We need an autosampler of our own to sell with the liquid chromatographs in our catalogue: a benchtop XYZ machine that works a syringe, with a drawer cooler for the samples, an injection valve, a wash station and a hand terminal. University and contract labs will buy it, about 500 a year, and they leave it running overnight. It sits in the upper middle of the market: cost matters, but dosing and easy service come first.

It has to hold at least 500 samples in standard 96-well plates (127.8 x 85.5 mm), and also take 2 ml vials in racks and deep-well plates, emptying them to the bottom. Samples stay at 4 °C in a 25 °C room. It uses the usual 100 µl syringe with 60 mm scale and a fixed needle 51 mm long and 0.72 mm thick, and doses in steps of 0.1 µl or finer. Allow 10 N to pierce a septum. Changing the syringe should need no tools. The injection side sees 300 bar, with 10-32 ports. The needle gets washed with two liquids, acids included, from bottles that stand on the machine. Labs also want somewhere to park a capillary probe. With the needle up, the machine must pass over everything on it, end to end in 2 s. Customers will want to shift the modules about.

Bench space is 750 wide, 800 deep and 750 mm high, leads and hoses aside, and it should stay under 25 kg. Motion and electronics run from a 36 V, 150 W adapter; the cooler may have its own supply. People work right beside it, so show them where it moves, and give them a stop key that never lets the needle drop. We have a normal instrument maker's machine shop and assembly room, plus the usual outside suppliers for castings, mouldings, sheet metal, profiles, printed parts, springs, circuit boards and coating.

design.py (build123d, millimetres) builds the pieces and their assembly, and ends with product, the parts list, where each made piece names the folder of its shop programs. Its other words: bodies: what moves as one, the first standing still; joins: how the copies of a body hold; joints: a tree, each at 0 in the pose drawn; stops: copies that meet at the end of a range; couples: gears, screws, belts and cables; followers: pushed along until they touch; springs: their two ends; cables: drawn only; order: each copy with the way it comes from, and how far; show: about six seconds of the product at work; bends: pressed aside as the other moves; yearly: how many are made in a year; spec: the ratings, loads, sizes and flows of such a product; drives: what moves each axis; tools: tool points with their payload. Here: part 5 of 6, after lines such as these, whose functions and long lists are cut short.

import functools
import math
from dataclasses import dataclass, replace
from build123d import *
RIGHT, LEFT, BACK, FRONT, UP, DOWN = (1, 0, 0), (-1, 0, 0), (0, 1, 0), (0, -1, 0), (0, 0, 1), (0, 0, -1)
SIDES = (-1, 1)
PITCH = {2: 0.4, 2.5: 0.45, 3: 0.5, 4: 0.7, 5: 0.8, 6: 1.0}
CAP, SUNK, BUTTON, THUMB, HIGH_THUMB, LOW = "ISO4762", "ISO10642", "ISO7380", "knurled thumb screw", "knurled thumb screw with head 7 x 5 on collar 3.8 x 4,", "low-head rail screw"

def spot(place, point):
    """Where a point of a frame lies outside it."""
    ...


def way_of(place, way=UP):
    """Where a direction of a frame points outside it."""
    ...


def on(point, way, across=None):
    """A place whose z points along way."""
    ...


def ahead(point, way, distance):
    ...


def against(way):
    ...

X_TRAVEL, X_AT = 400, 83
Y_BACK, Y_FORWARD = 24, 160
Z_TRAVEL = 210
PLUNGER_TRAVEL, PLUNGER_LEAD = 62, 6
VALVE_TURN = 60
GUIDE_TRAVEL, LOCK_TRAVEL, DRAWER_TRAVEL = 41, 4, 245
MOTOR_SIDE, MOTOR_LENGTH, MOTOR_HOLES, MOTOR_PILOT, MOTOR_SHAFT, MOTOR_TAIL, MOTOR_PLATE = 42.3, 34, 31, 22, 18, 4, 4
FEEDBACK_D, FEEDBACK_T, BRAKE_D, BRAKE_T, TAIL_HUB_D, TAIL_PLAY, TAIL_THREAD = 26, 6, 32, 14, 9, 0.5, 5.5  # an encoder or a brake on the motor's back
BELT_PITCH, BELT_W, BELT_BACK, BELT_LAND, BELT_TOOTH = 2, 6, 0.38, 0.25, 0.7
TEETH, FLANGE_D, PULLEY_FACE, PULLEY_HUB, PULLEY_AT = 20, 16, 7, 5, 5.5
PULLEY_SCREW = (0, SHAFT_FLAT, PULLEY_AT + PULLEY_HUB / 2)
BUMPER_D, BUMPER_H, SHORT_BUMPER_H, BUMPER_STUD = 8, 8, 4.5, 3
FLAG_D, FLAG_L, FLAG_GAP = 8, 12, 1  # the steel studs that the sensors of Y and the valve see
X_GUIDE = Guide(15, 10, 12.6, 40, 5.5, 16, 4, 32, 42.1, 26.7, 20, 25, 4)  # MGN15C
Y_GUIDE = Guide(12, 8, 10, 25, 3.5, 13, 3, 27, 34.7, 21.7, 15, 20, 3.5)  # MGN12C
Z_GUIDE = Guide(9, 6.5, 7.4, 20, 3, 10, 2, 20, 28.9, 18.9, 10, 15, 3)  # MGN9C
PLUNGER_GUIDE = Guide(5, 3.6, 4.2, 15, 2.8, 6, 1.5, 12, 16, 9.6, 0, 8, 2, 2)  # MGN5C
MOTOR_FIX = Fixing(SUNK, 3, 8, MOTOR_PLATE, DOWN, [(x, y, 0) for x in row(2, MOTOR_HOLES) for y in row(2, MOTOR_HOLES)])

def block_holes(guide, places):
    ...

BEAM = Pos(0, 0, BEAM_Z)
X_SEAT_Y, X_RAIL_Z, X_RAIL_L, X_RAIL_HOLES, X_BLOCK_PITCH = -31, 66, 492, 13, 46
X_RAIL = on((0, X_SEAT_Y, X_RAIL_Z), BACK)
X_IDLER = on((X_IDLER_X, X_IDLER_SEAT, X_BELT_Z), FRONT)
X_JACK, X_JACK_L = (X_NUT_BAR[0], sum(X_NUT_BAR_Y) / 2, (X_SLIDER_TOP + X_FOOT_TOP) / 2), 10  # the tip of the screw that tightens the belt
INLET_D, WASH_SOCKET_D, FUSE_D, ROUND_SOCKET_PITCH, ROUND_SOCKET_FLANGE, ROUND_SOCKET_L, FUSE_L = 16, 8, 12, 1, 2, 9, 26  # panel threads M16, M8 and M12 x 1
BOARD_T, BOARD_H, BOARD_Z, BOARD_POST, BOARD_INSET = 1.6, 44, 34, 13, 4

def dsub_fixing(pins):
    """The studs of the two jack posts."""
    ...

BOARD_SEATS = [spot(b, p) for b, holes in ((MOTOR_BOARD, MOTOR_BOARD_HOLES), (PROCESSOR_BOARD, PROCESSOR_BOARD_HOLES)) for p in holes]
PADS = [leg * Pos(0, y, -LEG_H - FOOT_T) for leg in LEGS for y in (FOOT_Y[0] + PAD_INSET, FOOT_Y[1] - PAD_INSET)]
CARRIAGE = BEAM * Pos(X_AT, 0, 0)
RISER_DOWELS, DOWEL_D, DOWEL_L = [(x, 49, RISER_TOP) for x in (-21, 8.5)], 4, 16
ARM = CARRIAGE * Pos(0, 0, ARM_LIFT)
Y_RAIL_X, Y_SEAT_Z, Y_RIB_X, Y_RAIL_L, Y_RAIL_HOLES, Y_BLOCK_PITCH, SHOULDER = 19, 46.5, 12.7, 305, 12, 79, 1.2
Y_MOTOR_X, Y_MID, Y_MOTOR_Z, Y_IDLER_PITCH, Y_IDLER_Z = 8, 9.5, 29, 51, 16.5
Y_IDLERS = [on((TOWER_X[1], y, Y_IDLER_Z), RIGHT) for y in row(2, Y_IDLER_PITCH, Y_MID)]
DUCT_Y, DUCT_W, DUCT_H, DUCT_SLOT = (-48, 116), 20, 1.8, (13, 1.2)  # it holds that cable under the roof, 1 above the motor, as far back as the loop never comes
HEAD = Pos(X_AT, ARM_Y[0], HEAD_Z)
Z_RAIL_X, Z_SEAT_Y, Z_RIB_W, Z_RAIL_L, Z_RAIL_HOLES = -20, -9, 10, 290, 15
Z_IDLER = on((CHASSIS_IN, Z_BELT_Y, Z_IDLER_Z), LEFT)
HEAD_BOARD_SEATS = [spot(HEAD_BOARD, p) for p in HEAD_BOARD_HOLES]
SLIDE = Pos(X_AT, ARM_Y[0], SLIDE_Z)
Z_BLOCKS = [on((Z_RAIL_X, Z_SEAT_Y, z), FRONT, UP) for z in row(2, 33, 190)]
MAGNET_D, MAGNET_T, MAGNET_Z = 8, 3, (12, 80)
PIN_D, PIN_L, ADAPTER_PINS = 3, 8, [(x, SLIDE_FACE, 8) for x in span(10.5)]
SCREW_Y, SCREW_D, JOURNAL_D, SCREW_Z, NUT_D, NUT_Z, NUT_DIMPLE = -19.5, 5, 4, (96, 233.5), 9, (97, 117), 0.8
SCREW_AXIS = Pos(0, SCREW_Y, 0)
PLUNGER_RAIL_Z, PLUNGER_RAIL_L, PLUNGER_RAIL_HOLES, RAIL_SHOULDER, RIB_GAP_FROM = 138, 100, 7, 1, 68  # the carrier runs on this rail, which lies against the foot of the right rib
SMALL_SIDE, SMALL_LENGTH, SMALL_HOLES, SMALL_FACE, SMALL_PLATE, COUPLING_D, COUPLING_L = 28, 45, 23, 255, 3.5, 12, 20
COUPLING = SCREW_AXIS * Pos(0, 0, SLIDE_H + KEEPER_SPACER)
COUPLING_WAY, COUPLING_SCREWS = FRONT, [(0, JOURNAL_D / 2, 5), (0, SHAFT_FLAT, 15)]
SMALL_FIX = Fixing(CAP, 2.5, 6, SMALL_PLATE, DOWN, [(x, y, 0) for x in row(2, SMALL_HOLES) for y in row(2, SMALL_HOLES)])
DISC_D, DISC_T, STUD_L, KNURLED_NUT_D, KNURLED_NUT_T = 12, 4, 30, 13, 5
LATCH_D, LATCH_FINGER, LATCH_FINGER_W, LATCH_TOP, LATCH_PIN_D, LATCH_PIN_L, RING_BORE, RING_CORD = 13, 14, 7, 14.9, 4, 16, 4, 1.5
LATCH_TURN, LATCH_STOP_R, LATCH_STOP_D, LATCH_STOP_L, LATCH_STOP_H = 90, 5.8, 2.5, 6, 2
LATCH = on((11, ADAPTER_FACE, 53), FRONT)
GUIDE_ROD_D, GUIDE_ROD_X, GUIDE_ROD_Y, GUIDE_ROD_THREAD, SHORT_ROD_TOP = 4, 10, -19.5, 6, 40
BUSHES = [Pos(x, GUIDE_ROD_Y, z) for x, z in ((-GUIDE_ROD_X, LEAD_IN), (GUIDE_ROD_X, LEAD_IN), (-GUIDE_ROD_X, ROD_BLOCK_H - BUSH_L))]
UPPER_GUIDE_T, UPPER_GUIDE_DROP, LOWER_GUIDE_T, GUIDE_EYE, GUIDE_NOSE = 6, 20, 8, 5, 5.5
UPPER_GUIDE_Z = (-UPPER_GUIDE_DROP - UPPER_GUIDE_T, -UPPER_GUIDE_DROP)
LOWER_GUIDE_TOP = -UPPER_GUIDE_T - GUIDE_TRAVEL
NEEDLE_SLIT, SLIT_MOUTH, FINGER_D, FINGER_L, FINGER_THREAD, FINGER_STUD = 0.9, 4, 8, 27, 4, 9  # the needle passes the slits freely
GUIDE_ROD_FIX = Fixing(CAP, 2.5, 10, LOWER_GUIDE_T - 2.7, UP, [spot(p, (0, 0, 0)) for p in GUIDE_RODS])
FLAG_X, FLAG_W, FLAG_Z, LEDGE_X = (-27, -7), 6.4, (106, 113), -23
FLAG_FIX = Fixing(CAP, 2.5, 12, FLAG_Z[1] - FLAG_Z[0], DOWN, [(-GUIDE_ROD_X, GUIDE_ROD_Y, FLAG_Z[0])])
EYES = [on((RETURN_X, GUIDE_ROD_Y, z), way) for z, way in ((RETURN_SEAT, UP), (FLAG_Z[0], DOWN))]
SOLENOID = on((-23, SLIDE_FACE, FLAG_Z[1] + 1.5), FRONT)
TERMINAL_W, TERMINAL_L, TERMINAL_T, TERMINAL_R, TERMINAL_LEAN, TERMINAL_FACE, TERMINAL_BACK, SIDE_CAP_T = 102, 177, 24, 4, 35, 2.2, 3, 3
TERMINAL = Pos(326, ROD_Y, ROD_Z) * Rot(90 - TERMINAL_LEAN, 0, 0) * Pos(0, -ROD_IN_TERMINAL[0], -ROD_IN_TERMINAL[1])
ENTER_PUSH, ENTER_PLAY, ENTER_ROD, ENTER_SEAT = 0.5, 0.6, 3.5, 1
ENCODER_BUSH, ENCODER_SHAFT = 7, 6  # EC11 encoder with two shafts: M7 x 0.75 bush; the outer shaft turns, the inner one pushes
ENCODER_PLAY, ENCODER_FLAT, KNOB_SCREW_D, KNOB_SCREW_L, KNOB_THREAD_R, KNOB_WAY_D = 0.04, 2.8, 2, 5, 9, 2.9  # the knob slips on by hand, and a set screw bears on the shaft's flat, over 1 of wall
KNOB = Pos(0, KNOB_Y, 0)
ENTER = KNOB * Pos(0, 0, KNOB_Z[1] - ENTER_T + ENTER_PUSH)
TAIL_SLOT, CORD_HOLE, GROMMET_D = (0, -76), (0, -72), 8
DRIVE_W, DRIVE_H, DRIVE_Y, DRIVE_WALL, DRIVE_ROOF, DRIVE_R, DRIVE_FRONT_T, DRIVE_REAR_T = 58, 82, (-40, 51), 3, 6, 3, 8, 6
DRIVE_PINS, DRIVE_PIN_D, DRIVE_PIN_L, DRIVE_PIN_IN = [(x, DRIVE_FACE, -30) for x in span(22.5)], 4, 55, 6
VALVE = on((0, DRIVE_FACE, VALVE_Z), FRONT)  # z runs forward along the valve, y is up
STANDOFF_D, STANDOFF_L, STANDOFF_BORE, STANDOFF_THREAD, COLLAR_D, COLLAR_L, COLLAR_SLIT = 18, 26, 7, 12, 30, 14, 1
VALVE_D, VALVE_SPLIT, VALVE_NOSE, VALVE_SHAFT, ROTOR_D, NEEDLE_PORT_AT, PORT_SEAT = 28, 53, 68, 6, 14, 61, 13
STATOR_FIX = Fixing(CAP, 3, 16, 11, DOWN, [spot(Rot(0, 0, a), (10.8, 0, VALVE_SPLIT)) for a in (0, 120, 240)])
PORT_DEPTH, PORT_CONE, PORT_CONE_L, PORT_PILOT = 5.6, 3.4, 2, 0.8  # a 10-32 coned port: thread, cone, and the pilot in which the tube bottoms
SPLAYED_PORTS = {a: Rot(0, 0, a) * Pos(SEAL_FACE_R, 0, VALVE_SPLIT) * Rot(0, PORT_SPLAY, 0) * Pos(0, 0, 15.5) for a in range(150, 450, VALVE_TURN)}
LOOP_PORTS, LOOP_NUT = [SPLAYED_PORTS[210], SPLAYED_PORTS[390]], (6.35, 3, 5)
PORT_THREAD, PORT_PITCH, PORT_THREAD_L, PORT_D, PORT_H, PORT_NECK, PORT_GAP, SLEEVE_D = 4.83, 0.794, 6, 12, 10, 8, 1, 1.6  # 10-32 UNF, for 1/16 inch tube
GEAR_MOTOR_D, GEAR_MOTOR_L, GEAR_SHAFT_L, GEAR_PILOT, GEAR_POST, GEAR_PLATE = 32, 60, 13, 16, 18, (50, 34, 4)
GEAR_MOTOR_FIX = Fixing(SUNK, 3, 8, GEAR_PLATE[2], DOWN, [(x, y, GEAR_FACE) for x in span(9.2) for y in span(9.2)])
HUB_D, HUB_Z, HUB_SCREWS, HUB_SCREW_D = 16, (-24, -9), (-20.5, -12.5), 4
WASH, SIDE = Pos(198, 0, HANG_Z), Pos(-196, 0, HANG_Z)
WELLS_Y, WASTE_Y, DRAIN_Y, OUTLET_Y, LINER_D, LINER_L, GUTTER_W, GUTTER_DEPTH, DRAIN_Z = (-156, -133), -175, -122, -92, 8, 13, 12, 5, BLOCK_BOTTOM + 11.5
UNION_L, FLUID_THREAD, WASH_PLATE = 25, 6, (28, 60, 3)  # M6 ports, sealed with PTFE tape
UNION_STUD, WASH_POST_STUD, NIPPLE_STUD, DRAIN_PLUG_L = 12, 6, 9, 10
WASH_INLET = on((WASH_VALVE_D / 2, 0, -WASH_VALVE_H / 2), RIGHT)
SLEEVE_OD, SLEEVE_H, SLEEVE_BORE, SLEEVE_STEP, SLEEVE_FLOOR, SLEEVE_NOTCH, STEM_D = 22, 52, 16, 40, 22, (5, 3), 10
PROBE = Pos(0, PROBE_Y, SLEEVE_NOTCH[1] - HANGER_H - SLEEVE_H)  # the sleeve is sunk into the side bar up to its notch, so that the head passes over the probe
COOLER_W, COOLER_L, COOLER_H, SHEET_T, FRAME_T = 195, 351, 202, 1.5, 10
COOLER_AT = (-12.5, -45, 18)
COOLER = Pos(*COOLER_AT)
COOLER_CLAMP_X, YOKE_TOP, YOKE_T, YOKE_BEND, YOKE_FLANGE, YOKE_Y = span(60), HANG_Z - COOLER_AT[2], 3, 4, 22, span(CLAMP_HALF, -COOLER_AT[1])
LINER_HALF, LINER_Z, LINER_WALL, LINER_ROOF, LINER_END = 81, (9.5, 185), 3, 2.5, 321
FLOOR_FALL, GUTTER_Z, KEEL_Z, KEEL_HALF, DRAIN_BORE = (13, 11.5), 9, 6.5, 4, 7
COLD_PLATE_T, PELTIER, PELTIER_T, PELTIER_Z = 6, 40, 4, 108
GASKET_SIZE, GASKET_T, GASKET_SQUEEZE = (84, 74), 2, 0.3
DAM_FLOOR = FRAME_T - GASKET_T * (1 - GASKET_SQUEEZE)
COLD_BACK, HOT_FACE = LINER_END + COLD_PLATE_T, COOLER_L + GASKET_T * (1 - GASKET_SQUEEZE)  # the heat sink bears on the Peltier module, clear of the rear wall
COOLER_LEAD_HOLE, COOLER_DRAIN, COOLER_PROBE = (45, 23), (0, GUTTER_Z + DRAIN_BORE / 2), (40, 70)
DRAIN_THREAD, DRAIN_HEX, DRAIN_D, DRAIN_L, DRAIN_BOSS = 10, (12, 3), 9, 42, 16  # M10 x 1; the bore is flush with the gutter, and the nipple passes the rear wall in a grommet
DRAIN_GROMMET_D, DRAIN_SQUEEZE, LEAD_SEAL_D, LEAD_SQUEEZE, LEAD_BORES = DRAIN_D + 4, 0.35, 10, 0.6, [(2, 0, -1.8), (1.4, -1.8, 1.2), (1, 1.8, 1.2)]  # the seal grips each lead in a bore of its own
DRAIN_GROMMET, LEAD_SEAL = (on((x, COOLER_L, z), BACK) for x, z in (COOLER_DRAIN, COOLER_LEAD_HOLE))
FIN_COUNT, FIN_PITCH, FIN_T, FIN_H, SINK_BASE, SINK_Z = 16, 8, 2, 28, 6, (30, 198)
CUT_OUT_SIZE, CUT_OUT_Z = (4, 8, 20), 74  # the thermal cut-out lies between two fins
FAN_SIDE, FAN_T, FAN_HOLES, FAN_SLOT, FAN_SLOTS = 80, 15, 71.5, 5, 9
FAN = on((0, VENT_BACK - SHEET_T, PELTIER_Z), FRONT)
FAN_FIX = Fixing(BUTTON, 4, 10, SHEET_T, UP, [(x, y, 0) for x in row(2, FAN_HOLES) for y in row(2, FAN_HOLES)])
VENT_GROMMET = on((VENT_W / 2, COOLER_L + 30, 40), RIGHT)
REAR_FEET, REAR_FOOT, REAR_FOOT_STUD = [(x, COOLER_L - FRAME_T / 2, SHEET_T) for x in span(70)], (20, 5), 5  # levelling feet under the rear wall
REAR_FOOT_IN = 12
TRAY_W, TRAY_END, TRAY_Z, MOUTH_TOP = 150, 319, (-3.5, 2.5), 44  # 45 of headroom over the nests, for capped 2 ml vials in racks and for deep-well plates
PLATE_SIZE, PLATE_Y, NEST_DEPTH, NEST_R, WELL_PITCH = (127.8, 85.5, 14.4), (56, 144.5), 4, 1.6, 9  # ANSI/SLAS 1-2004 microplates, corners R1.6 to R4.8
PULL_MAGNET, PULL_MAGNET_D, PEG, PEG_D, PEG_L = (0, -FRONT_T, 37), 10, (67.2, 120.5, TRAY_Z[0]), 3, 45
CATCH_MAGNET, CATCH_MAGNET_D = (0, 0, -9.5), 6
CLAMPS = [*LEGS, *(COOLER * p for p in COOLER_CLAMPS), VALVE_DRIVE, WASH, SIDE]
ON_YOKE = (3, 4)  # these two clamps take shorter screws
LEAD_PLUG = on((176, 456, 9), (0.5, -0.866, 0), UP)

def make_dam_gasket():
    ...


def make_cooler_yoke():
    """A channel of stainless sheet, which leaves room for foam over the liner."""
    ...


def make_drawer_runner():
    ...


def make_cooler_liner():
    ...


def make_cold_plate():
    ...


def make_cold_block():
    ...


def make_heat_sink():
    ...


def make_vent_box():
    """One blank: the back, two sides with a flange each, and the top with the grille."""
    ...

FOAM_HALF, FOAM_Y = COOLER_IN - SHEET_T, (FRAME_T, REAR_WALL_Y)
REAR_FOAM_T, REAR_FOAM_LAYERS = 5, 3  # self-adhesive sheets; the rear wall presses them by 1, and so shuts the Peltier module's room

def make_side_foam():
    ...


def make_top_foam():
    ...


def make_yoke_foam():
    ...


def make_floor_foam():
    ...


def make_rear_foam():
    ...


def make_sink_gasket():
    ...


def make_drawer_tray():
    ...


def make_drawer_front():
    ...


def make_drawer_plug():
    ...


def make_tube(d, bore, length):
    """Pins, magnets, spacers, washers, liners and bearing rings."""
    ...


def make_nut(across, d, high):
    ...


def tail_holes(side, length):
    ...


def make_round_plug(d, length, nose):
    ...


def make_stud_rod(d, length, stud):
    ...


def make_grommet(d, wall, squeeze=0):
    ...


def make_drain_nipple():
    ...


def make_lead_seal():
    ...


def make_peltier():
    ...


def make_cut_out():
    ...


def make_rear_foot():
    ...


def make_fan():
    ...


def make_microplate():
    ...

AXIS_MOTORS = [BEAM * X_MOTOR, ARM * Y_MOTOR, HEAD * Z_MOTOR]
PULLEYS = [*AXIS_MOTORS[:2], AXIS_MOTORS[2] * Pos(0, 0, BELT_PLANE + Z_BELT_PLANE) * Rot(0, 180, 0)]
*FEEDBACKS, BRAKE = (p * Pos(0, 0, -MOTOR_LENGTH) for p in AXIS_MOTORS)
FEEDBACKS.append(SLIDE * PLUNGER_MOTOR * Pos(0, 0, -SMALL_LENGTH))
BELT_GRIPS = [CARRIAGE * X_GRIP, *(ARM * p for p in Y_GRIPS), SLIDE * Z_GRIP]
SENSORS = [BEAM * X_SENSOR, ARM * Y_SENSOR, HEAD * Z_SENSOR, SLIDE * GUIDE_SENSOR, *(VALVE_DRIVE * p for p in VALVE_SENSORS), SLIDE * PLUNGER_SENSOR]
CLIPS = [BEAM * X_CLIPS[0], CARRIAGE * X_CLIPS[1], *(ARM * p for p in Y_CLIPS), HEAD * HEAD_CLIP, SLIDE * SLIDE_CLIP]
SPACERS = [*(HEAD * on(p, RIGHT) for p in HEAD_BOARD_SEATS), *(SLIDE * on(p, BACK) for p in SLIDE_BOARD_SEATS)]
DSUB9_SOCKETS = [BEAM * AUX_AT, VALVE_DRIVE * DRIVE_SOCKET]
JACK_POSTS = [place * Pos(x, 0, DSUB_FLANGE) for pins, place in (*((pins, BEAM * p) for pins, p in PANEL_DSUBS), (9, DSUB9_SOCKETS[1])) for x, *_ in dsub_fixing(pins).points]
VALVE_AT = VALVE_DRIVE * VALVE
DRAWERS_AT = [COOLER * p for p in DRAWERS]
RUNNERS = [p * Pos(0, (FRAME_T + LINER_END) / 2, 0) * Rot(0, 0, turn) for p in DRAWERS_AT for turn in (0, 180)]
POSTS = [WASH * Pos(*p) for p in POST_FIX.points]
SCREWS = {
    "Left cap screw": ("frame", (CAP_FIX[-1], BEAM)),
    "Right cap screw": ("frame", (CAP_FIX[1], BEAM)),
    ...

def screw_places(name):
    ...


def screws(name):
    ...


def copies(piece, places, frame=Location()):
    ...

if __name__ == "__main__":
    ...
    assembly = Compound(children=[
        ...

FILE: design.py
        COOLER * make_cooler_yoke(),  # Cooler yoke-1
        COOLER * make_cooler_liner(),  # Cooler liner-1
        *copies(make_drawer_runner(), RUNNERS),  # Drawer runner
        COOLER * make_cold_plate(),  # Cold plate-1
        COOLER * on((0, DAM_FLOOR + GASKET_T, 0), FRONT) * make_dam_gasket(),  # Dam gasket-1
        COOLER * on((COOLER_DRAIN[0], COLD_BACK, COOLER_DRAIN[1]), BACK) * make_drain_nipple(),  # Drain nipple-1
        COOLER * DRAIN_GROMMET * make_grommet(DRAIN_GROMMET_D, FRAME_T, DRAIN_SQUEEZE),  # Drain grommet-1
        COOLER * LEAD_SEAL * make_lead_seal(),  # Lead seal-1
        COOLER * make_cold_block(),  # Cold block-1
        COOLER * make_peltier(),  # Thermoelectric stage-1
        COOLER * on((COOLER_PROBE[0], COLD_BACK, COOLER_PROBE[1]), BACK) * make_stud_rod(6, 5, 4.5),  # Temperature probe-1
        COOLER * on((0, COOLER_L + GASKET_T, 0), FRONT) * make_sink_gasket(),  # Sink gasket-1
        COOLER * Pos(0, HOT_FACE, 0) * make_heat_sink(),  # Heat sink-1
        COOLER * Pos(0, HOT_FACE + SINK_BASE, CUT_OUT_Z) * make_cut_out(),  # Thermal cut-out-1
        COOLER * make_vent_box(),  # Vent box-1
        COOLER * FAN * make_fan(),  # Fan-1
        COOLER * VENT_GROMMET * make_grommet(GROMMET_D + 2, SHEET_T),  # Cooler grommet-1
        *copies(make_side_foam(), [on((s * LINER_HALF, sum(FOAM_Y) / 2, sum(LINER_Z) / 2), (s, 0, 0)) for s in SIDES], COOLER),  # Side foam
        COOLER * Pos(0, (YOKE_Y[1] + FOAM_Y[1]) / 2, LINER_Z[1]) * make_top_foam(),  # Top foam-1
        COOLER * Pos(0, (FOAM_Y[0] + YOKE_Y[1]) / 2, LINER_Z[1]) * make_yoke_foam(),  # Yoke foam-1
        COOLER * Pos(0, sum(FOAM_Y) / 2, SHEET_T) * make_floor_foam(),  # Floor foam-1
        *copies(make_rear_foam(), [on((0, COLD_BACK + (k + 1) * REAR_FOAM_T, 0), FRONT) for k in range(REAR_FOAM_LAYERS)], COOLER),  # Rear foam
        *copies(make_rear_foot(), [Pos(x, y, -COOLER_AT[2]) for x, y, _ in REAR_FEET], COOLER),  # Rear foot
        *copies(make_nut(8, REAR_FOOT_STUD, 4.7), [on((x, y, 0), DOWN) for x, y, _ in REAR_FEET], COOLER),  # Rear foot nut
        LEAD_PLUG * make_round_plug(18, 48, 8),  # Cooler plug-1
        *copies(make_drawer_tray(), DRAWERS_AT),  # Drawer tray
        *copies(make_drawer_front(), DRAWERS_AT),  # Drawer front
        *copies(make_drawer_plug(), DRAWERS_AT),  # Drawer plug
        *copies(make_tube(PULL_MAGNET_D, 0, MAGNET_T), [p * on(PULL_MAGNET, BACK) for p in DRAWERS_AT]),  # Drawer magnet
        *copies(make_tube(CATCH_MAGNET_D, 0, MAGNET_T), [p * on(CATCH_MAGNET, FRONT) for p in DRAWERS_AT]),  # Catch magnet
        *copies(make_tube(PEG_D, 0, PEG_L), [p * Pos(*PEG) for p in DRAWERS_AT]),  # Drawer peg
        *copies(make_microplate(), [p * Pos(0, y, TRAY_Z[1] - NEST_DEPTH) for p in DRAWERS_AT for y in PLATE_Y]),  # Microplate
        *screws("Left cap screw"),  # Left cap screw
        *screws("Right cap screw"),  # Right cap screw
        *screws("X rail screw"),  # X rail screw
        *screws("X bracket screw"),  # X bracket screw
        *screws("X tensioner screw"),  # X tensioner screw
        *screws("X motor screw"),  # X motor screw
        *screws("X encoder screw"),  # X encoder screw
        *screws("X idler screw"),  # X idler screw
        *screws("X sensor screw"),  # X sensor screw
        *screws("Board screw"),  # Board screw
        *screws("Board post screw"),  # Board post screw
        *screws("Jaw screw"),  # Jaw screw
        *screws("Clamp screw"),  # Clamp screw
        *screws("Yoke clamp screw"),  # Yoke clamp screw
        *screws("Foot screw"),  # Foot screw
        *screws("Rod screw"),  # Rod screw
        *screws("Guard screw"),  # Guard screw
        *screws("X block screw"),  # X block screw
        *screws("X grip screw"),  # X grip screw
        *screws("Tongue screw"),  # Tongue screw
        *screws("Riser screw"),  # Riser screw
        *screws("Y motor screw"),  # Y motor screw
        *screws("Y encoder screw"),  # Y encoder screw
        *screws("Y idler screw"),  # Y idler screw
        *screws("Y tower screw"),  # Y tower screw
        *screws("Y shelf screw"),  # Y shelf screw
        *screws("Y sensor screw"),  # Y sensor screw
        *screws("Y rail screw"),  # Y rail screw
        *screws("Y grip screw"),  # Y grip screw
        *screws("Nose screw"),  # Nose screw
        *screws("Tail screw"),  # Tail screw
        *screws("Front anchor screw"),  # Front anchor screw
        *screws("Rear anchor screw"),  # Rear anchor screw
        *screws("Head screw"),  # Head screw
        *screws("Cover lock screw"),  # Cover lock screw
        *screws("Z rail screw"),  # Z rail screw
        *screws("Z bracket screw"),  # Z bracket screw
        *screws("Z motor screw"),  # Z motor screw
        *screws("Z brake screw"),  # Z brake screw
        *screws("Z encoder screw"),  # Z encoder screw
        *screws("Z idler screw"),  # Z idler screw
        *screws("Z sensor screw"),  # Z sensor screw
        *screws("Head board screw"),  # Head board screw
        *screws("Cable bracket screw"),  # Cable bracket screw
        *screws("Z block screw"),  # Z block screw
        *screws("Z grip screw"),  # Z grip screw
        *screws("Keeper screw"),  # Keeper screw
        *screws("Mount screw"),  # Mount screw
        *screws("Slide board screw"),  # Slide board screw
        *screws("Plunger rail screw"),  # Plunger rail screw
        *screws("Plunger motor screw"),  # Plunger motor screw
        *screws("Plunger encoder screw"),  # Plunger encoder screw
        *screws("Housing screw"),  # Housing screw
        *screws("Slide sensor screw"),  # Slide sensor screw
        *screws("Drive block screw"),  # Drive block screw
        *screws("Carrier screw"),  # Carrier screw
        *screws("Upper guide screw"),  # Upper guide screw
        *screws("Needle keeper"),  # Needle keeper
        *screws("Guide rod screw"),  # Guide rod screw
        *screws("Flag screw"),  # Flag screw
        *screws("Terminal cap screw"),  # Terminal cap screw
        *screws("Cradle screw"),  # Cradle screw
        *screws("Cradle thumb screw"),  # Cradle thumb screw
        *screws("Drive front screw"),  # Drive front screw
        *screws("Drive rear screw"),  # Drive rear screw
        *screws("Valve sensor screw"),  # Valve sensor screw
        *screws("Gear plate screw"),  # Gear plate screw
        *screws("Gear motor screw"),  # Gear motor screw
        *screws("Collar screw"),  # Collar screw
        *screws("Stator screw"),  # Stator screw
        *screws("Wash bar screw"),  # Wash bar screw
        *screws("Wash block screw"),  # Wash block screw
        *screws("Lid thumb screw"),  # Lid thumb screw
        *screws("Wash plate screw"),  # Wash plate screw
        *screws("Shelf screw"),  # Shelf screw
        *screws("Post screw"),  # Post screw
        *screws("Side bar screw"),  # Side bar screw
        *screws("Probe cap screw"),  # Probe cap screw
        *screws("Case screw"),  # Case screw
        *screws("Yoke screw"),  # Yoke screw
        *screws("Pan screw"),  # Pan screw
        *screws("Frame screw"),  # Frame screw
        *screws("Catch screw"),  # Catch screw
        *screws("Cold plate screw"),  # Cold plate screw
        *screws("Cold block screw"),  # Cold block screw
        *screws("Stack screw"),  # Stack screw
        *screws("Vent screw"),  # Vent screw
        *screws("Fan screw"),  # Fan screw
        *screws("Tray screw"),  # Tray screw
        *screws("Drawer front screw"),  # Drawer front screw
        *screws("Drawer stop"),  # Drawer stop
    ])


# ================================================================ Product
AL, EXTRUDED, SHEET_AL, STAINLESS, ACETAL = "aluminium 6061-T6", "aluminium 6063-T6", "aluminium 5052-H32", "stainless steel 303", "acetal (POM)"
WHITE, GREY, CLEAR_AL, BLACK, BLUE, RED = "#dfe0e4 paint", "#96969c paint", "aluminium", "#17181a anodised aluminium", "#0f7fc0 anodised aluminium", "#c8202a anodised aluminium"
PIECES, COUNT = {}, {}


def made(name, material, finish, count=1, **more):
    PIECES[name], COUNT[name] = dict(folder=name.lower().replace(" ", "_"), material=material, finish=finish, **more), count


def bought(name, what, material, finish, grams, count=1, **more):
    PIECES[name], COUNT[name] = dict(bought=what, material=material, finish=finish, grams=grams, **more), count


def standard(name, what, count=1, **more):
    PIECES[name], COUNT[name] = dict(bought=what, **more), count


def thread(male, d, points, way, length, pitch=0):
    return [{"male": male, "d": d, "pitch": pitch or PITCH[d], "from": list(p), "to": list(ahead(p, way, length))} for p in points]


def each(*names):
    """A piece's name stands for all of its copies."""
    return [copy for n in names for copy in ([f"{n}-{k + 1}" for k in range(COUNT[n])] if n in COUNT else [n])]


def some(name, *numbers):
    return [f"{name}-{k}" for k in numbers]


ORIGIN = [(0, 0, 0)]
for name in ("Beam", "Rear panel", "Arm", "Head chassis", "Head cover", "Terminal body"):
    made(name, EXTRUDED, WHITE)
for name in ("Left beam cap", "Right beam cap", "Arm nose", "Arm tail", "Head cap", "Shelf bar", "Wash bar"):
    made(name, AL, WHITE)
for name in ("X motor bracket", "X tensioner", "X nut bar", "Carriage", "Crosshead", "Z motor bracket", "Drive block", "Nut carrier", "Guide flag", "Guide vane", "Cable bracket", "Gear motor plate", "Valve coupling", "Side bar", "Cold plate", "Cold block", "Knob", "Enter button"):
    made(name, AL, CLEAR_AL)
for name in ("Z slide", "Plunger motor mount", "Solenoid housing", "Lower needle guide"):
    made(name, AL, BLACK)
for name in ("Syringe adapter", "Drive front", "Drive rear", "Probe sleeve", "Probe stem", "Probe cap"):
    made(name, AL, BLUE)
for name in ("Plunger holder", "Holder disc", "Holder nut"):
    made(name, AL, RED)
for name in ("Barrel latch", "Upper needle guide"):
    made(name, ACETAL, "black plastic")
for name in ("Motor board", "Processor board", "Head board", "Slide board", "Terminal board"):
    made(name, "FR4", "green plastic")
for name in ("Cooler cover", "Cooler pan", "Shelf"):
    made(name, SHEET_AL, WHITE)
for name in ("Cooler frame", "Cooler rear wall"):  # they keep the cold from the case
    made(name, ACETAL, "white plastic")
for name in ("Wash block", "Wash lid"):  # they bear the acids and solvents of liquid chromatography
    made(name, "PP", "#e6e2c8 plastic")
for name, count in (("Side foam", 2), ("Top foam", 1), ("Yoke foam", 1), ("Floor foam", 1), ("Rear foam", REAR_FOAM_LAYERS), ("Sink gasket", 1), ("Dam gasket", 1)):
    made(name, "foam", "dark grey plastic", count)
made("Clamp", EXTRUDED, WHITE, len(CLAMPS))
made("Clamp jaw", EXTRUDED, WHITE, len(CLAMPS))
made("Leg", EXTRUDED, WHITE, 2)
made("Foot", AL, WHITE, 2)
made("Hanger", AL, WHITE, 2)
made("Terminal cap", AL, WHITE, 2)
made("Riser", AL, "#8d9094 anodised aluminium")
made("Belt anchor", AL, CLEAR_AL, 2)
made("Belt grip", AL, CLEAR_AL, len(BELT_GRIPS))
made("Bearing keeper", SHEET_AL, CLEAR_AL)
made("Drawer finger", "stainless steel 430", "stainless steel", threads=thread(True, FINGER_THREAD, [(0, 0, -1.5)], DOWN, FINGER_STUD - 1.5))
made("Guard", "acrylic", "clear")
made("Window", "acrylic", "#23272e plastic")
made("Balance spring", "spring steel", "steel")
made("Guide spring", "spring steel", "steel")
made("Terminal rod", STAINLESS, "stainless steel")
made("Terminal cradle", EXTRUDED, CLEAR_AL)
made("Drive housing", EXTRUDED, BLUE)
made("Valve standoff", STAINLESS, "stainless steel", threads=thread(True, STANDOFF_THREAD, [(0, 0, -2)], DOWN, DRIVE_FRONT_T - 2, 1))
made("Valve collar", STAINLESS, "stainless steel")
made("Needle port", "stainless steel 316", "stainless steel", threads=thread(True, PORT_THREAD, [(0, 0, -1.5)], DOWN, PORT_THREAD_L - 1.5, PORT_PITCH))
for name in ("Wash plate", "Cooler yoke"):
    made(name, "stainless steel 304", "stainless steel")
made("Bottle post", AL, CLEAR_AL, len(POSTS))
made("Cooler liner", EXTRUDED, CLEAR_AL)
made("Heat sink", EXTRUDED, BLACK)
made("Vent box", SHEET_AL, GREY)
made("Drawer runner", "HDPE", "white plastic", len(RUNNERS))
made("Drawer tray", AL, "#6f7378 anodised aluminium", 3)
made("Drawer front", AL, WHITE, 3)
made("Drawer plug", ACETAL, "white plastic", 3)
PIECES["Drive front"]["threads"] = thread(False, STANDOFF_THREAD, [spot(VALVE, (0, 0, 0))], BACK, DRIVE_FRONT_T, 1)
PIECES["Cold plate"]["threads"] = thread(False, DRAIN_THREAD, [(COOLER_DRAIN[0], COLD_BACK, COOLER_DRAIN[1])], FRONT, COLD_PLATE_T, 1)

for axis, guide, length, grams, block_grams in (("X", X_GUIDE, X_RAIL_L, 520, 59), ("Y", Y_GUIDE, Y_RAIL_L, 198, 34), ("Z", Z_GUIDE, Z_RAIL_L, 110, 16), ("Plunger", PLUNGER_GUIDE, PLUNGER_RAIL_L, 12, 4)):
    what, steel = f"profile rail miniature {guide.width}, {length} long, with two carriages", "stainless steel 440C" if guide is PLUNGER_GUIDE else "bearing steel"
    bought(f"{axis} rail", what, steel, "ground steel", grams)
    bought(f"{axis} block", what, steel, "ground steel", block_grams, 2, threads=thread(False, guide.screw, block_holes(guide, [Location()]), DOWN, guide.thread))
for axis, grams in (("X", 7), ("Y", 3), ("Z", 6)):
    bought(f"{axis} belt", f"timing belt GT2, 6 wide, cut to length for {axis}", "rubber", "black rubber", grams, flexible=True)
NEMA17, NEMA11 = "NEMA 17 stepper motor 42 x 34, D shaft 5, rear shaft, 0.33 N m, 1.5 A", "NEMA 11 stepper motor 28 x 45, D shaft 5, rear shaft, 0.095 N m, 0.67 A"
bought("Axis motor", NEMA17, "laminated steel", "black paint", 175, 3, threads=thread(False, 3, MOTOR_FIX.points, DOWN, 4.5) + thread(False, 2.5, tail_holes(MOTOR_SIDE, MOTOR_LENGTH), UP, TAIL_THREAD))
bought("Axis motor rotor", NEMA17, "steel", "ground steel", 45, 3)
bought("Plunger motor", NEMA11, "laminated steel", "black paint", 112, threads=thread(False, 2.5, SMALL_FIX.points, DOWN, SMALL_PLATE) + thread(False, 2.5, tail_holes(SMALL_SIDE, SMALL_LENGTH), UP, TAIL_THREAD))
bought("Plunger motor rotor", NEMA11, "steel", "ground steel", 28)
FEEDBACK, HOLDING_BRAKE = "incremental kit encoder 26 x 6, 500 lines, 5 V, push-on polymer hub for a shaft 5", "spring-applied holding brake 32 x 14, 0.14 N m, 36 V 3 W, for a shaft 5"
bought("Motor encoder", FEEDBACK, "PC", "black plastic", 4, len(FEEDBACKS))
bought("Motor encoder disc", FEEDBACK, "PA6", "black plastic", 0.2, len(FEEDBACKS))
bought("Z brake", HOLDING_BRAKE, "steel", "zinc steel", 70)
bought("Z brake hub", HOLDING_BRAKE, "steel", "steel", 1.2)
bought("Z encoder", "read head for a magnet ring, quadrature, 5 V, with lead", "PBT", "black plastic", 1.5)
bought("Z encoder ring", "multipole magnet ring 16 x 9 x 1.5", "ferrite", "dark grey plastic", 0.8)
bought("Cable clip", "self-adhesive clamp for flat cables 12 wide", "PA6", "light grey plastic", 0.3, len(CLIPS))
bought("Cable duct", f"self-adhesive low duct for flat cables, {DUCT_W} x {DUCT_H}, cut to {DUCT_Y[1] - DUCT_Y[0]}", "PVC", "light grey plastic", 4.5)
bought("Pulley", "GT2 drive pulley with 20 teeth and one set screw, for a D shaft 5", "aluminium", "aluminium", 6, 3, threads=thread(False, 3, [PULLEY_SCREW], BACK, 6))
for kind in ("Toothed", "Smooth"):
    what = f"{kind.lower()} belt idler for GT2, on two ball bearings and a tapped stud M4"
    bought(f"{kind} idler stud", what, "steel", "steel", 4, 2, threads=thread(False, 4, ORIGIN, UP, 9))
    bought(f"{kind} idler", what, "aluminium", "aluminium", 4, 2)
bought("Bumper", "rubber buffer 8 x 8, stud M3 x 3", "rubber", "black rubber", 1, 4, threads=thread(True, 3, ORIGIN, DOWN, BUMPER_STUD))
bought("Short bumper", "rubber buffer 8 x 4.5, stud M3 x 3", "rubber", "black rubber", 1, 2, threads=thread(True, 3, ORIGIN, DOWN, BUMPER_STUD))
bought("Proximity sensor", "flat inductive proximity sensor 25 x 8 x 6.5, top sensing, face 6, range 3 on all metals, for mounting on metal, 5 V, NPN, with lead", "PBT", "black plastic", 4, len(SENSORS))
bought("Board post", f"hexagon standoff M3 x {BOARD_POST}, tapped through", "brass", "nickel", 2.5, len(BOARD_SEATS), threads=thread(False, 3, ORIGIN, UP, BOARD_POST))
bought("Hexagon post", f"hexagon standoff M3 x {GEAR_POST}, with stud", "stainless steel", "stainless steel", 3.5, 2, threads=thread(True, 3, ORIGIN, DOWN, 4.5) + thread(False, 3, [(0, 0, GEAR_POST)], DOWN, 8))
bought("Wash post", "hexagon standoff M3 x 25, with long stud", "stainless steel", "stainless steel", 5, 2, threads=thread(True, 3, ORIGIN, DOWN, WASH_POST_STUD) + thread(False, 3, [(0, 0, UNION_L)], DOWN, 8))
bought("Board spacer", "spacer sleeve 3.2 x 6 x 3", "PA6", "white plastic", 0.1, len(SPACERS))
# No plug fits another's socket: supply M16, wash valves M8, terminal modular, valve drive D-sub female, serial port D-sub male
bought("Socket 9", "D-sub 9 panel socket, female, solder cups, 5 A", "steel", "nickel", 6, len(DSUB9_SOCKETS))
bought("Serial socket", "D-sub 9 panel connector, male, solder cups", "steel", "nickel", 6)
bought("Socket 15", "D-sub 15 panel socket, female, solder cups, 5 A", "steel", "nickel", 8)
bought("Jack post", "D-sub jack post 4-40 UNC, stud M3 x 5", "brass", "nickel", 0.9, len(JACK_POSTS), threads=thread(True, 3, ORIGIN, DOWN, dsub_fixing(9).length))
for name, what, d, material, finish, grams in (("Supply inlet", "keyed round panel inlet M16 x 1, 2 poles, 60 V 7 A", INLET_D, "brass", "nickel", 10), ("Wash socket", "keyed round panel socket M8 x 1, 3 poles, 60 V 3 A", WASH_SOCKET_D, "brass", "nickel", 3),
                                               ("Fuse holder", "panel fuse holder M12 x 1 with fuse 5 x 20, 4 A slow", FUSE_D, "PBT", "black plastic", 6)):
    bought(name, what, material, finish, grams, threads=thread(True, d, ORIGIN, DOWN, ROUND_SOCKET_L, ROUND_SOCKET_PITCH))
    bought(f"{name} nut", f"panel nut M{d} x 1", "brass", "nickel", 1, threads=thread(False, d, ORIGIN, UP, 2, ROUND_SOCKET_PITCH))
bought("Terminal jack", "snap-in modular jack 6P6C, with leads", "PBT", "black plastic", 3)
bought("Power switch", "snap-in rocker switch 22 x 13, 48 V 6 A", "PA6", "white plastic", 6)
bought("Valve lead plug", "moulded D-sub 9 plug", "PVC", "#b9b4a0 plastic", 18, 2)
bought("Interface plug", "D-sub 15 plug in a metal hood with thumb screws", "zinc", "#7d7468 metal", 45)
bought("Wash plug", "keyed round plug M8, 3 poles", "PVC", "black plastic", 5)
bought("Terminal plug", "modular plug 6P6C, with moulded boot", "PVC", "white plastic", 2)
bought("Cooler plug", "round plug, 6 poles, 12 V 6 A, for the cooler's own supply", "PVC", "black plastic", 20)
bought("Coiled cord", "coiled cord, 6 cores", "TPU", "#e4e2d8 rubber", 45)
bought("Foot pad", "self-adhesive rubber pad 12 x 1.5", "rubber", "black rubber", 0.2, len(PADS))
bought("Rear foot", "levelling foot 20, stud M5 x 24", "steel", "zinc steel", 9, len(REAR_FEET), threads=thread(True, REAR_FOOT_STUD, [(0, 0, COOLER_AT[2] + SHEET_T + REAR_FOOT_IN)], DOWN, 23.5))
bought("Guard washer", "large washer 4.3 x 12 x 1", "PA6", "white plastic", 0.1, len(screw_places("Guard screw")))
bought("Spring post", "spring anchor post M3, with head", "stainless steel", "stainless steel", 1.5, 2, threads=thread(True, 3, ORIGIN, DOWN, BUMPER_STUD))
bought("Spring eye", "spring anchor M3, with eye", "stainless steel", "stainless steel", 0.6, len(EYES), threads=thread(True, 3, ORIGIN, DOWN, BUMPER_STUD))
bought("Guide bush", "polymer sleeve bearing 4 x 5.5 x 4, dry running", "PA6", "#d6c25a plastic", 0.1, len(BUSHES))
bought("Screw coupling", "shaft coupling 12 x 20, bores 4 and 5", "aluminium", "aluminium", 5, threads=thread(False, 3, COUPLING_SCREWS, against(COUPLING_WAY), 4))
LEAD_SCREW = "multi-start lead screw 5 x 6, journal 4, with preloaded polymer nut"
bought("Lead screw", LEAD_SCREW, "stainless steel", "ground steel", 19)
bought("Lead nut", LEAD_SCREW, ACETAL, "#c9b97a plastic", 1.3)
bought("Bearing spacer", "spacer sleeve 4.1 x 5.6 x 2.5", "stainless steel", "stainless steel", 0.2)
standard("Bearing outer ring", "BEARING 684", 2)
standard("Bearing inner ring", "BEARING 684", 2)
standard("Magnet", f"MAGNET {MAGNET_D}x{MAGNET_T}", 4)
standard("Adapter pin", f"ISO2338 {PIN_D}x{PIN_L}", 2)
bought("Loop pin", f"hardened stainless dowel, {DRIVE_PIN_D} m6 x {DRIVE_PIN_L}", "stainless steel 420", "stainless steel", 5.4, 2)
for name in ("Valve flag", "Y flag"):
    bought(name, f"round steel standoff {FLAG_D} x {FLAG_L}, stud M3 x {BUMPER_STUD}", "steel", "zinc steel", 4.8, threads=thread(True, 3, ORIGIN, DOWN, BUMPER_STUD))
standard("Riser dowel", f"ISO2338 {DOWEL_D}x{DOWEL_L}", len(RISER_DOWELS))
standard("Latch stop", f"ISO2338 {LATCH_STOP_D}x{LATCH_STOP_L}", finish="stainless steel")
bought("Drawer peg", f"hardened stainless dowel pin, chamfered, {PEG_D} m6 x {PEG_L}", "stainless steel 420", "stainless steel", 2.5, 3)
standard("Drawer magnet", f"MAGNET {PULL_MAGNET_D}x{MAGNET_T}", 3)
standard("Catch magnet", f"MAGNET {CATCH_MAGNET_D}x{MAGNET_T}", 3)
standard("Latch O-ring", f"ORING {RING_BORE}x{RING_CORD}")
standard("Board nut", "ISO4032 M3", len(HEAD_BOARD_SEATS))
standard("Rear foot nut", f"ISO4032 M{REAR_FOOT_STUD}", len(REAR_FEET))
standard("X jack screw", f"ISO4026 M3x{X_JACK_L}")
standard("Holder stud", f"ROD M3x{STUD_L}", finish="stainless steel")
standard("Pulley set screw", "ISO4026 M3x5", 3)
standard("Valve set screw", f"ISO4026 M{HUB_SCREW_D}x5", 2, finish="stainless steel")
standard("Coupling set screw", "ISO4026 M3x4", 2)
standard("Nut set screw", "ISO4026 M3x4")
standard("Vane set screw", "ISO4026 M3x4")
standard("Knob set screw", f"ISO4026 M{KNOB_SCREW_D}x{KNOB_SCREW_L}")
standard("Drain plug", f"ISO4026 M6x{DRAIN_PLUG_L}", finish="stainless steel")
bought("Latch pin", "shoulder screw 4 x 16, M3", "stainless steel", "blackened steel", 2.5, threads=thread(True, 3, ORIGIN, DOWN, 4))
SYRINGE = "autosampler syringe 100 microlitres, scale 60, fixed needle 22s x 51"
bought("Syringe barrel", SYRINGE, "glass", "clear", 8)
bought("Syringe needle", SYRINGE, "stainless steel 304", "stainless steel", 2.5)
bought("Syringe plunger", SYRINGE, "stainless steel 304", "stainless steel", 3)
ROD_FOOT = thread(False, GUIDE_ROD_FIX.d, ORIGIN, UP, GUIDE_ROD_THREAD)
bought("Long guide rod", f"ground stainless shaft 4 f7 x {FLAG_Z[0] - LOWER_GUIDE_TOP}, both ends tapped M2.5", "stainless steel", "ground steel", 15,
       threads=ROD_FOOT + thread(False, FLAG_FIX.d, [(0, 0, FLAG_Z[0] - LOWER_GUIDE_TOP)], DOWN, GUIDE_ROD_THREAD))
bought("Short guide rod", f"ground stainless shaft 4 f7 x {SHORT_ROD_TOP - LOWER_GUIDE_TOP}, one end tapped M2.5", "stainless steel", "ground steel", 9, threads=ROD_FOOT)
LOCK = "tubular push solenoid 13 x 20, 36 V 3 W, stroke 4, spring return"
bought("Lock solenoid", LOCK, "steel", "zinc steel", 14)
bought("Lock solenoid plunger", LOCK, "steel", "steel", 3)

bought("Display", "graphic LCD module 128 x 128, 5 V, serial, 75 x 75", "glass", "#34362a plastic", 45)
bought("Keypad", "self-adhesive membrane keypad, 6 keys", "PET", "#e9e9ee plastic", 8)
ENCODER = "rotary encoder 11 mm, 20 detents, hollow shaft 6 with a flat, push switch on the inner shaft"
bought("Encoder", ENCODER, "zinc", "zinc steel", 3, threads=thread(True, ENCODER_BUSH, [(0, 0, -TERMINAL_FACE)], UP, 5.2, 0.75))
bought("Encoder shaft", ENCODER, "aluminium", "aluminium", 1)
bought("Encoder push rod", ENCODER, "aluminium", "aluminium", 0.4)
bought("Encoder nut", "bush nut M7 x 0.75", "brass", "nickel", 0.8, threads=thread(False, ENCODER_BUSH, ORIGIN, UP, 2, 0.75))
bought("Terminal grommet", "strain-relief grommet for cord 4, hole 8, wall 3", "rubber", "white rubber", 0.5)
bought("Cooler grommet", "strain-relief grommet for cord 6, hole 10, wall 1.5", "rubber", "black rubber", 0.5)
bought("Drain grommet", f"sealing grommet for tube {DRAIN_D}, hole {DRAIN_GROMMET_D}, wall {FRAME_T}", "EPDM rubber", "black rubber", 1.2)
bought("Lead seal", f"sealing grommet with three bores, hole {LEAD_SEAL_D}, wall {FRAME_T}", "EPDM rubber", "black rubber", 1.2)
GEAR_MOTOR = "planetary gear motor 32 mm, 19:1, 36 V, 250 rpm without load, 1 N m at 200 rpm and 1.05 A, 2 N m at 2 A"
bought("Valve motor", GEAR_MOTOR, "steel", "zinc steel", 220, threads=thread(False, 3, GEAR_MOTOR_FIX.points, DOWN, 5.5))
bought("Valve motor shaft", GEAR_MOTOR, "steel", "ground steel", 6)
INJECTOR = "injection valve, 6 coned ports 10-32, one of them upright, 2 positions with stops, 345 bar"
bought("Valve body", INJECTOR, "stainless steel 316", "stainless steel", 88, threads=thread(False, 3, STATOR_FIX.points, DOWN, 7))
bought("Valve rotor", INJECTOR, "stainless steel 316", "ground steel", 26)
bought("Valve stator", INJECTOR, "stainless steel 316", "stainless steel", 60,
       threads=[t for p in (on((0, PORT_SEAT, NEEDLE_PORT_AT), BACK), *SPLAYED_PORTS.values()) for t in thread(False, PORT_THREAD, [spot(p, (0, 0, 0))], way_of(p, DOWN), PORT_DEPTH, PORT_PITCH)])
bought("Needle seal", "needle seal of PTFE, 1/16 inch, for gauge 22, with flared mouth", "PTFE", "white plastic", 0.1)
bought("Seal ferrule", "ferrule for 1/16 inch tube", "stainless steel 316", "stainless steel", 0.1)
bought("Loop nut", "nut 10-32 with ferrule, for 1/16 inch tube", "stainless steel 316", "stainless steel", 1.3, len(LOOP_PORTS), threads=thread(True, PORT_THREAD, ORIGIN, DOWN, LOOP_NUT[2], PORT_PITCH))
bought("Wash liner", f"glass liner {LINER_D} x {LINER_L}", "glass", "clear", 1.5, 2)
bought("Hose nipple", f"hose nipple 8 x 12, M6 x {NIPPLE_STUD}", "PP", "white plastic", 1, threads=thread(True, FLUID_THREAD, ORIGIN, DOWN, NIPPLE_STUD))
bought("Drain nipple", f"hose nipple {DRAIN_D} x {DRAIN_L}, bore {DRAIN_BORE}, M{DRAIN_THREAD} x 1", "PP", "white plastic", 1.2, threads=thread(True, DRAIN_THREAD, ORIGIN, DOWN, COLD_PLATE_T, 1))
bought("Wash union", "tube union M6 x 25", "stainless steel 316", "stainless steel", 10, 2, threads=thread(True, FLUID_THREAD, ORIGIN, DOWN, UNION_STUD) + thread(False, FLUID_THREAD, [(0, 0, UNION_L)], DOWN, 8))
WASH_VALVE = "solvent isolation solenoid valve 2/2, 36 V 2.5 W, ports M6"
bought("Wash valve", WASH_VALVE, "PTFE", "white plastic", 9, 2, threads=thread(True, FLUID_THREAD, [(0, 0, WASH_PLATE[2] - 1)], UP, 7) + thread(False, FLUID_THREAD, [spot(WASH_INLET, (0, 0, 0))], LEFT, 5.5))
bought("Wash valve coil", WASH_VALVE, "steel", "black paint", 30, 2)
bought("Solvent fitting", "flat-bottom tube nut M6, for 3 mm tube", "PP", "black plastic", 1, 2, threads=thread(True, FLUID_THREAD, ORIGIN, DOWN, 5))
bought("Probe nut", "finger-tight capillary nut M5, short", "PEEK", "#d2c096 plastic", 0.6, threads=thread(True, 5, ORIGIN, DOWN, 7))
bought("Red nut", "finger-tight capillary nut M5", "PEEK", "#a3282a plastic", 1.2, threads=thread(True, 5, ORIGIN, DOWN, 7))
bought("Post cap", "rubber end cap for rod 8", "rubber", "black rubber", 0.6, len(POSTS))
bought("Thermoelectric stage", "Peltier module 40 x 40, 12 V 60 W, perimeter sealed with silicone", "ceramic", "white plastic", 25)
bought("Temperature probe", "NTC probe 10k with stud M3", "brass", "brass", 1.3, threads=thread(True, 3, ORIGIN, DOWN, 4.5))
bought("Thermal cut-out", "bimetal thermal cut-out, opens at 70 C, 24 V 8 A, with leads", "PBT", "white plastic", 2)
bought("Fan", "axial fan 80 x 80 x 15, 12 V 2 W, with inserts M4", "PBT", "black plastic", 60, threads=thread(False, 4, FAN_FIX.points, UP, FAN_T))
bought("Microplate", "microplate, 96 wells", "PP", "#eeeeea plastic", 50, 6, prop=True)
for name, (_, (f, _), *_) in SCREWS.items():
    if grams := {THUMB: 6, HIGH_THUMB: 2, LOW: 0.15}.get(f.standard):
        bought(name, f"{f.standard} M{f.d}x{f.length}", "stainless steel", "black plastic" if "Cradle" in name else "stainless steel", grams, len(screw_places(name)), threads=thread(True, f.d, ORIGIN, DOWN, f.length))
    else:
        standard(name, f"{f.standard} M{f.d}x{f.length}", len(screw_places(name)), finish={"Cover lock screw": "blackened steel", "Catch screw": "zinc steel"}.get(name, "stainless steel"))


TAILS = [("Motor encoder-1", "Motor encoder disc-1", "X encoder screw"), ("Motor encoder-2", "Motor encoder disc-2", "Y encoder screw"), ("Z brake-1", "Z brake hub-1", "Z brake screw"),
         ("Motor encoder-3", "Motor encoder disc-3", "Plunger encoder screw")]  # on the back of each motor: case, hub and screws


def screws_of(body):
    return [name for name, row_ in SCREWS.items() if row_[0] == body]


def drawer(k):
    counts = {"Drawer tray": 1, "Drawer front": 1, "Drawer plug": 1, "Drawer stop": 1, "Drawer peg": 1, "Drawer magnet": 1, "Catch magnet": 1, "Tray screw": 2, "Microplate": 2, "Drawer front screw": 4}
    return [f"{name}-{n * (k - 1) + j + 1}" for name, n in counts.items() for j in range(n)]


def rotor(k):
    return [*(f"{n}-{k}" for n in ("Axis motor rotor", "Pulley", "Pulley set screw")), TAILS[k - 1][1]]


BODIES = {
    "frame": [],
    "carriage": each("X block", "Carriage", "Riser", "Riser dowel", "Crosshead", "Y block", "Belt grip-1", "Axis motor-2", "Motor encoder-2", "Smooth idler stud", "Proximity sensor-2", "Cable clip-2", "Cable clip-3", *screws_of("carriage")),
    "arm": each("Arm", "Arm nose", "Arm tail", "Y rail", "Y belt", "Belt anchor", "Belt grip-2", "Belt grip-3", "Short bumper", "Y flag", "Cable duct", "Cable clip-4", "Head chassis", "Head cover", "Head cap", "Window", "Z rail", "Z motor bracket", "Z belt",
                "Axis motor-3", "Z brake", "Z encoder", "Toothed idler stud-2", "Bumper-3", "Bumper-4", "Proximity sensor-3", "Head board", *some("Board spacer", 1, 2, 3), "Board nut", "Cable bracket", "Cable clip-5", "Spring post-1", "Balance spring", *screws_of("arm")),
    "slide": each("Z slide", "Z block", "Belt grip-4", "Spring post-2", "Plunger motor mount", "Plunger motor", "Motor encoder-3", "Bearing outer ring", "Bearing keeper", "Plunger rail", "Syringe adapter", "Magnet", "Adapter pin",
                  "Slide board", *some("Board spacer", 4, 5), "Cable clip-6",
                  "Latch pin", "Latch stop", "Latch O-ring", "Syringe barrel", "Syringe needle", "Guide bush", "Spring eye-1", "Guide spring", "Solenoid housing", "Lock solenoid", "Proximity sensor-4", "Proximity sensor-7", *screws_of("slide")),
    "plunger": each("Drive block", "Nut carrier", "Plunger block", "Lead nut", "Nut set screw", "Plunger holder", "Holder disc", "Holder stud", "Holder nut", "Syringe plunger", *screws_of("plunger")),
    "plunger screw": each("Plunger motor rotor", "Motor encoder disc-3", "Screw coupling", "Coupling set screw", "Lead screw", "Bearing inner ring", "Bearing spacer"),
    "needle guide": each("Lower needle guide", "Drawer finger", "Long guide rod", "Short guide rod", "Guide flag", "Guide vane", "Vane set screw", "Spring eye-2", *screws_of("needle guide")),
    "upper guide": each("Upper needle guide", *screws_of("upper guide")),
    "lock pin": each("Lock solenoid plunger"),
    "latch": each("Barrel latch"),
    "valve rotor": each("Valve motor shaft", "Valve coupling", "Valve set screw", "Valve flag", "Valve rotor"),
    "probe": each("Probe stem", "Probe cap", "Probe nut", *screws_of("probe")),
    "knob": each("Encoder shaft", "Knob", "Knob set screw"),
    "enter": each("Encoder push rod", "Enter button"),
    **{f"{axis} rotor": rotor(k + 1) for k, axis in enumerate("xyz")},
    "x idler": ["Toothed idler-1"], "z idler": ["Toothed idler-2", "Z encoder ring-1"], "y front idler": ["Smooth idler-1"], "y rear idler": ["Smooth idler-2"],
    **{f"drawer {k}": drawer(k) for k in (1, 2, 3)},
}


def hinge(name, on_, place, moves=None, **more):
    return dict(name=name, type="hinge", on=on_, moves=moves or name, at=list(spot(place, (0, 0, 0))), axis=list(way_of(place)), **more)


def slide(name, on_, moves, place, axis, low, high, **more):
    return dict(name=name, type="slide", on=on_, moves=moves, at=list(spot(place, (0, 0, 0))), axis=list(axis), range=[low, high], **more)


X_RANGE = (-X_TRAVEL / 2 - X_AT, X_TRAVEL / 2 - X_AT)
RAISED = {"z": Z_TRAVEL}
JOINTS = [
    slide("x", "frame", "carriage", CARRIAGE * X_RAIL, RIGHT, *X_RANGE, after=RAISED),
    slide("y", "carriage", "arm", ARM * Pos(Y_RAIL_X, Y_MID, Y_SEAT_Z), FRONT, -Y_BACK, Y_FORWARD, after=RAISED),
    slide("z", "arm", "slide", SLIDE * Z_BLOCKS[0], UP, 0, Z_TRAVEL),
    slide("plunger", "slide", "plunger", SLIDE * SCREW_AXIS * Pos(0, 0, NUT_Z[0]), UP, 0, PLUNGER_TRAVEL),
    hinge("valve", "frame", VALVE_AT, "valve rotor", range=[0, VALVE_TURN]),
    hinge("x rotor", "frame", AXIS_MOTORS[0]), hinge("y rotor", "carriage", AXIS_MOTORS[1]), hinge("z rotor", "arm", AXIS_MOTORS[2]),
    hinge("x idler", "frame", BEAM * X_IDLER), hinge("z idler", "arm", HEAD * Z_IDLER),
    hinge("y front idler", "carriage", ARM * Y_IDLERS[0]), hinge("y rear idler", "carriage", ARM * Y_IDLERS[1]),
    hinge("plunger screw", "slide", SLIDE * COUPLING),
    slide("needle guide", "slide", "needle guide", SLIDE * Pos(0, GUIDE_ROD_Y, 0), UP, 0, GUIDE_TRAVEL),  # a vial pushes it up, and its spring strips the vial off the needle
    slide("upper guide", "slide", "upper guide", SLIDE * Pos(0, GUIDE_ROD_Y, UPPER_GUIDE_Z[1]), UP, 0, UPPER_GUIDE_DROP),
    slide("guide lock", "slide", "lock pin", SLIDE * SOLENOID, BACK, 0, LOCK_TRAVEL),
    hinge("latch", "slide", SLIDE * LATCH, range=[-LATCH_TURN, 0], holds_by=["Latch O-ring-1", "Barrel latch-1"]),
    hinge("knob", "frame", TERMINAL * KNOB, holds_by=["Encoder-1", "Encoder shaft-1"]),
    slide("enter", "frame", "enter", TERMINAL * ENTER, way_of(TERMINAL, DOWN), 0, ENTER_PUSH, holds_by=["Encoder-1", "Encoder push rod-1"]),
    slide("probe", "frame", "probe", SIDE * PROBE * Pos(0, 0, SLEEVE_FLOOR), UP, 0, SLEEVE_H - SLEEVE_FLOOR + 5, loose=True),
    *(slide(f"drawer {k + 1}", "frame", f"drawer {k + 1}", p, FRONT, 0, DRAWER_TRAVEL, after=RAISED) for k, p in enumerate(DRAWERS_AT)),
]
DEGREES_A_MM = 360 / (TEETH * BELT_PITCH)
COUPLES = [
    {"follows": "x rotor", "drive": "x", "ratio": -DEGREES_A_MM, "between": ["Pulley-1", "Belt grip-1"], "belt": "X belt-1"},
    {"follows": "x idler", "drive": "x rotor", "between": ["Toothed idler-1", "Pulley-1"], "belt": "X belt-1"},
    {"follows": "y rotor", "drive": "y", "ratio": DEGREES_A_MM, "between": ["Pulley-2", "Belt grip-2"], "belt": "Y belt-1"},
    {"follows": "z rotor", "drive": "z", "ratio": DEGREES_A_MM, "between": ["Pulley-3", "Belt grip-4"], "belt": "Z belt-1"},
    {"follows": "z idler", "drive": "z rotor", "between": ["Toothed idler-2", "Pulley-3"], "belt": "Z belt-1"},
    {"follows": "plunger screw", "drive": "plunger", "ratio": -360 / PLUNGER_LEAD, "between": ["Lead screw-1", "Lead nut-1"], "unit": True},
]
# At the currents set, the steppers hold 0.3 N m on the 6.37 pitch radius (47 N) and 0.085 N m on the screw (lead 6, 70 %: 62 N); running, they give two thirds of it at most.
# Each axis has an encoder, and halts on a following error. Without current the brake holds Z with 22 N, against 8 N of slide and load.
DRIVES = [
    *({"joint": axis, "by": [f"Axis motor-{k + 1}", f"Axis motor rotor-{k + 1}"], "rated": 30, "peak": 45, "speed": speed, "brake": axis == "z"} for k, (axis, speed) in enumerate(zip("xyz", (300, 300, 200)))),
    {"joint": "plunger", "by": ["Plunger motor-1", "Plunger motor rotor-1"], "rated": 35, "peak": 60, "speed": 100},
    {"joint": "valve", "by": ["Valve motor-1", "Valve motor shaft-1"], "rated": 1, "peak": 2, "speed": 1200},
    {"joint": "guide lock", "by": ["Lock solenoid-1", "Lock solenoid plunger-1"], "rated": 1, "peak": 2, "speed": 200},
]
STOPS = [{"joint": joint, "at": at, "between": list(pair)} for joint, at, *pair in (
    ("x", X_RANGE[0], "Carriage-1", "Bumper-1"), ("x", X_RANGE[1], "Carriage-1", "Bumper-2"),
    ("y", -Y_BACK, "Short bumper-1", "Crosshead-1"), ("y", Y_FORWARD, "Short bumper-2", "Crosshead-1"),
    ("z", 0, "Z slide-1", "Bumper-3"), ("z", Z_TRAVEL, "Z slide-1", "Bumper-4"),
    ("plunger", 0, "Syringe plunger-1", "Syringe needle-1"), ("plunger", PLUNGER_TRAVEL, "Nut carrier-1", "Z slide-1"),
    ("valve", 0, "Valve rotor-1", "Valve body-1"), ("valve", VALVE_TURN, "Valve rotor-1", "Valve body-1"),
    ("latch", 0, "Barrel latch-1", "Latch stop-1"), ("latch", -LATCH_TURN, "Barrel latch-1", "Latch stop-1"),
    ("needle guide", 0, "Guide flag-1", "Z slide-1"), ("needle guide", GUIDE_TRAVEL, "Lower needle guide-1", "Upper needle guide-1"),
    ("upper guide", 0, "Upper guide screw-1", "Z slide-1"), ("upper guide", UPPER_GUIDE_DROP, "Upper needle guide-1", "Z slide-1"),
    *((f"drawer {k}", at, f"{name}-{k}", "Cooler frame-1") for k in (1, 2, 3) for at, name in ((0, "Drawer front"), (DRAWER_TRAVEL, "Drawer stop"))))]


def joined(how, name, *others):
    """Each copy of a piece to the other, or to the others in turn."""
    mates = each(*others)
    return [[copy, mates[k * len(mates) // len(each(name))], how] for k, copy in enumerate(each(name))]


JOINS = [
    *joined("clamp", "Valve collar", "Valve standoff"), *joined("clamp", "Valve collar", "Valve body"), *joined("glue", "Valve standoff", "Drive front"),  # thread locker, against the valve's torque
    *joined("glue", "Foot pad", "Foot"), *joined("glue", "Window", "Head cover"), *joined("glue", "Head cap", "Head cover"), *joined("glue", "Magnet", "Z slide", "Syringe adapter"),
    *joined("glue", "Drawer magnet", "Drawer front"), *joined("glue", "Catch magnet", "Drawer front"), *joined("glue", "Display", "Terminal body"), *joined("glue", "Keypad", "Terminal body"),
    *joined("glue", "Enter button", "Encoder push rod"), *joined("glue", "Z encoder ring", "Toothed idler-2"), *joined("glue", "Cable duct", "Arm"),
    *joined("glue", "Cable clip", "Beam", "Riser", "Crosshead", "Arm", "Cable bracket", "Plunger motor mount"),
    *joined("glue", "Cold plate", "Cooler liner"), *joined("glue", "Thermal cut-out", "Heat sink"),  # a bead of sealant keeps the condensate in; the cut-out is bedded in conductive glue
    *(join for name in ("Side foam", "Top foam", "Yoke foam", "Floor foam") for join in joined("glue", name, "Cooler liner")), *([f"Rear foam-{k + 1}", f"Rear foam-{k}" if k else "Cold plate-1", "glue"] for k in range(REAR_FOAM_LAYERS)),
    *joined("press", "Adapter pin", "Syringe adapter"), *joined("press", "Latch stop", "Syringe adapter"), *joined("press", "Lead nut", "Nut carrier"), *joined("press", "Guide bush", "Z slide"),
    *joined("press", "Bearing outer ring", "Z slide"), *joined("press", "Bearing inner ring", "Lead screw"), *joined("press", "Riser dowel", "Riser"),
    *joined("press", "Motor encoder disc", "Axis motor rotor-1", "Axis motor rotor-2", "Plunger motor rotor"), *joined("glue", "Z brake hub", "Axis motor rotor-3"),  # retaining compound
    *joined("press", "Loop pin", "Drive front"), *joined("crimp", "Seal ferrule", "Needle seal"),
    *joined("press", "Post cap", "Bottle post"), *joined("press", "Probe sleeve", "Side bar"), *joined("press", "Drawer peg", "Drawer tray"),
    # a plug is pushed in by hand, and holds by the friction of its contacts, its latch or its screws
    *joined("press", "Valve lead plug", "Socket 9"), *joined("press", "Interface plug", "Socket 15"), *joined("press", "Wash plug", "Wash socket"), *joined("press", "Terminal plug", "Terminal jack"),
    *joined("snap", "Power switch", "Rear panel"), *joined("snap", "Terminal jack", "Rear panel"), *joined("snap", "Terminal grommet", "Terminal body"), *joined("snap", "Cooler grommet", "Vent box"),
    *joined("snap", "Drain grommet", "Cooler rear wall"), *joined("snap", "Lead seal", "Cooler rear wall"),
    *joined("rests", "Microplate", "Drawer tray"),
    ["Magnet-3", "Magnet-1", "magnet"], ["Magnet-4", "Magnet-2", "magnet"],
]


def put(way, travel, *names):
    return [{"put": each(*names), "from": list(way), "travel": travel}]


def first(*names):
    return [{"put": each(*names)}]


def along(moves, *names):
    return [{"put": each(*names), "path": [list(m) for m in moves]}]


def wound(name):
    return [{"put": each(name), "in_place": "wound"}]


def drive_in(name, *numbers, travel=0):
    """Screws of one name, in one step for each way that they point."""
    ways = {}
    for k, place in enumerate(screw_places(name)):
        if not numbers or k + 1 in numbers:
            ways.setdefault(way_of(place), []).append(f"{name}-{k + 1}")
    return [step for way, names in ways.items() for step in put(way, travel or SCREWS[name][1][0].length + 2, *names)]


def group(name, *steps):
    return [{"group": name, "steps": [s for part in steps for s in part]}]


def tail_on(k, way):
    case, hub, fixing = TAILS[k - 1]
    return [*put(way, 20, case, hub), *drive_in(fixing)]


def motor_on(k, axis):
    out = way_of(AXIS_MOTORS[k - 1])
    return [*put(against(out), 60, f"Axis motor-{k}", f"Axis motor rotor-{k}"), *drive_in(f"{axis} motor screw"), *put(out, 30, f"Pulley-{k}"), *put(way_of(PULLEYS[k - 1], BACK), 10, f"Pulley set screw-{k}"), *tail_on(k, against(out))]


def clamp_on(k):
    name, n = ("Yoke clamp screw", ON_YOKE.index(k) + 1) if k in ON_YOKE else ("Clamp screw", k - sum(j < k for j in ON_YOKE))
    return [*put(UP, 30, f"Clamp-{k}"), *drive_in(name, 2 * n - 1, 2 * n), *put(UP, 30, f"Clamp jaw-{k}"), *drive_in("Jaw screw", k)]


def hang(name, way):
    """A module slides onto the dovetail from the beam's end, with its jaws slack."""
    return put(way, 700, f"@{name}")


FACE, EDGE = way_of(TERMINAL), way_of(TERMINAL, RIGHT)
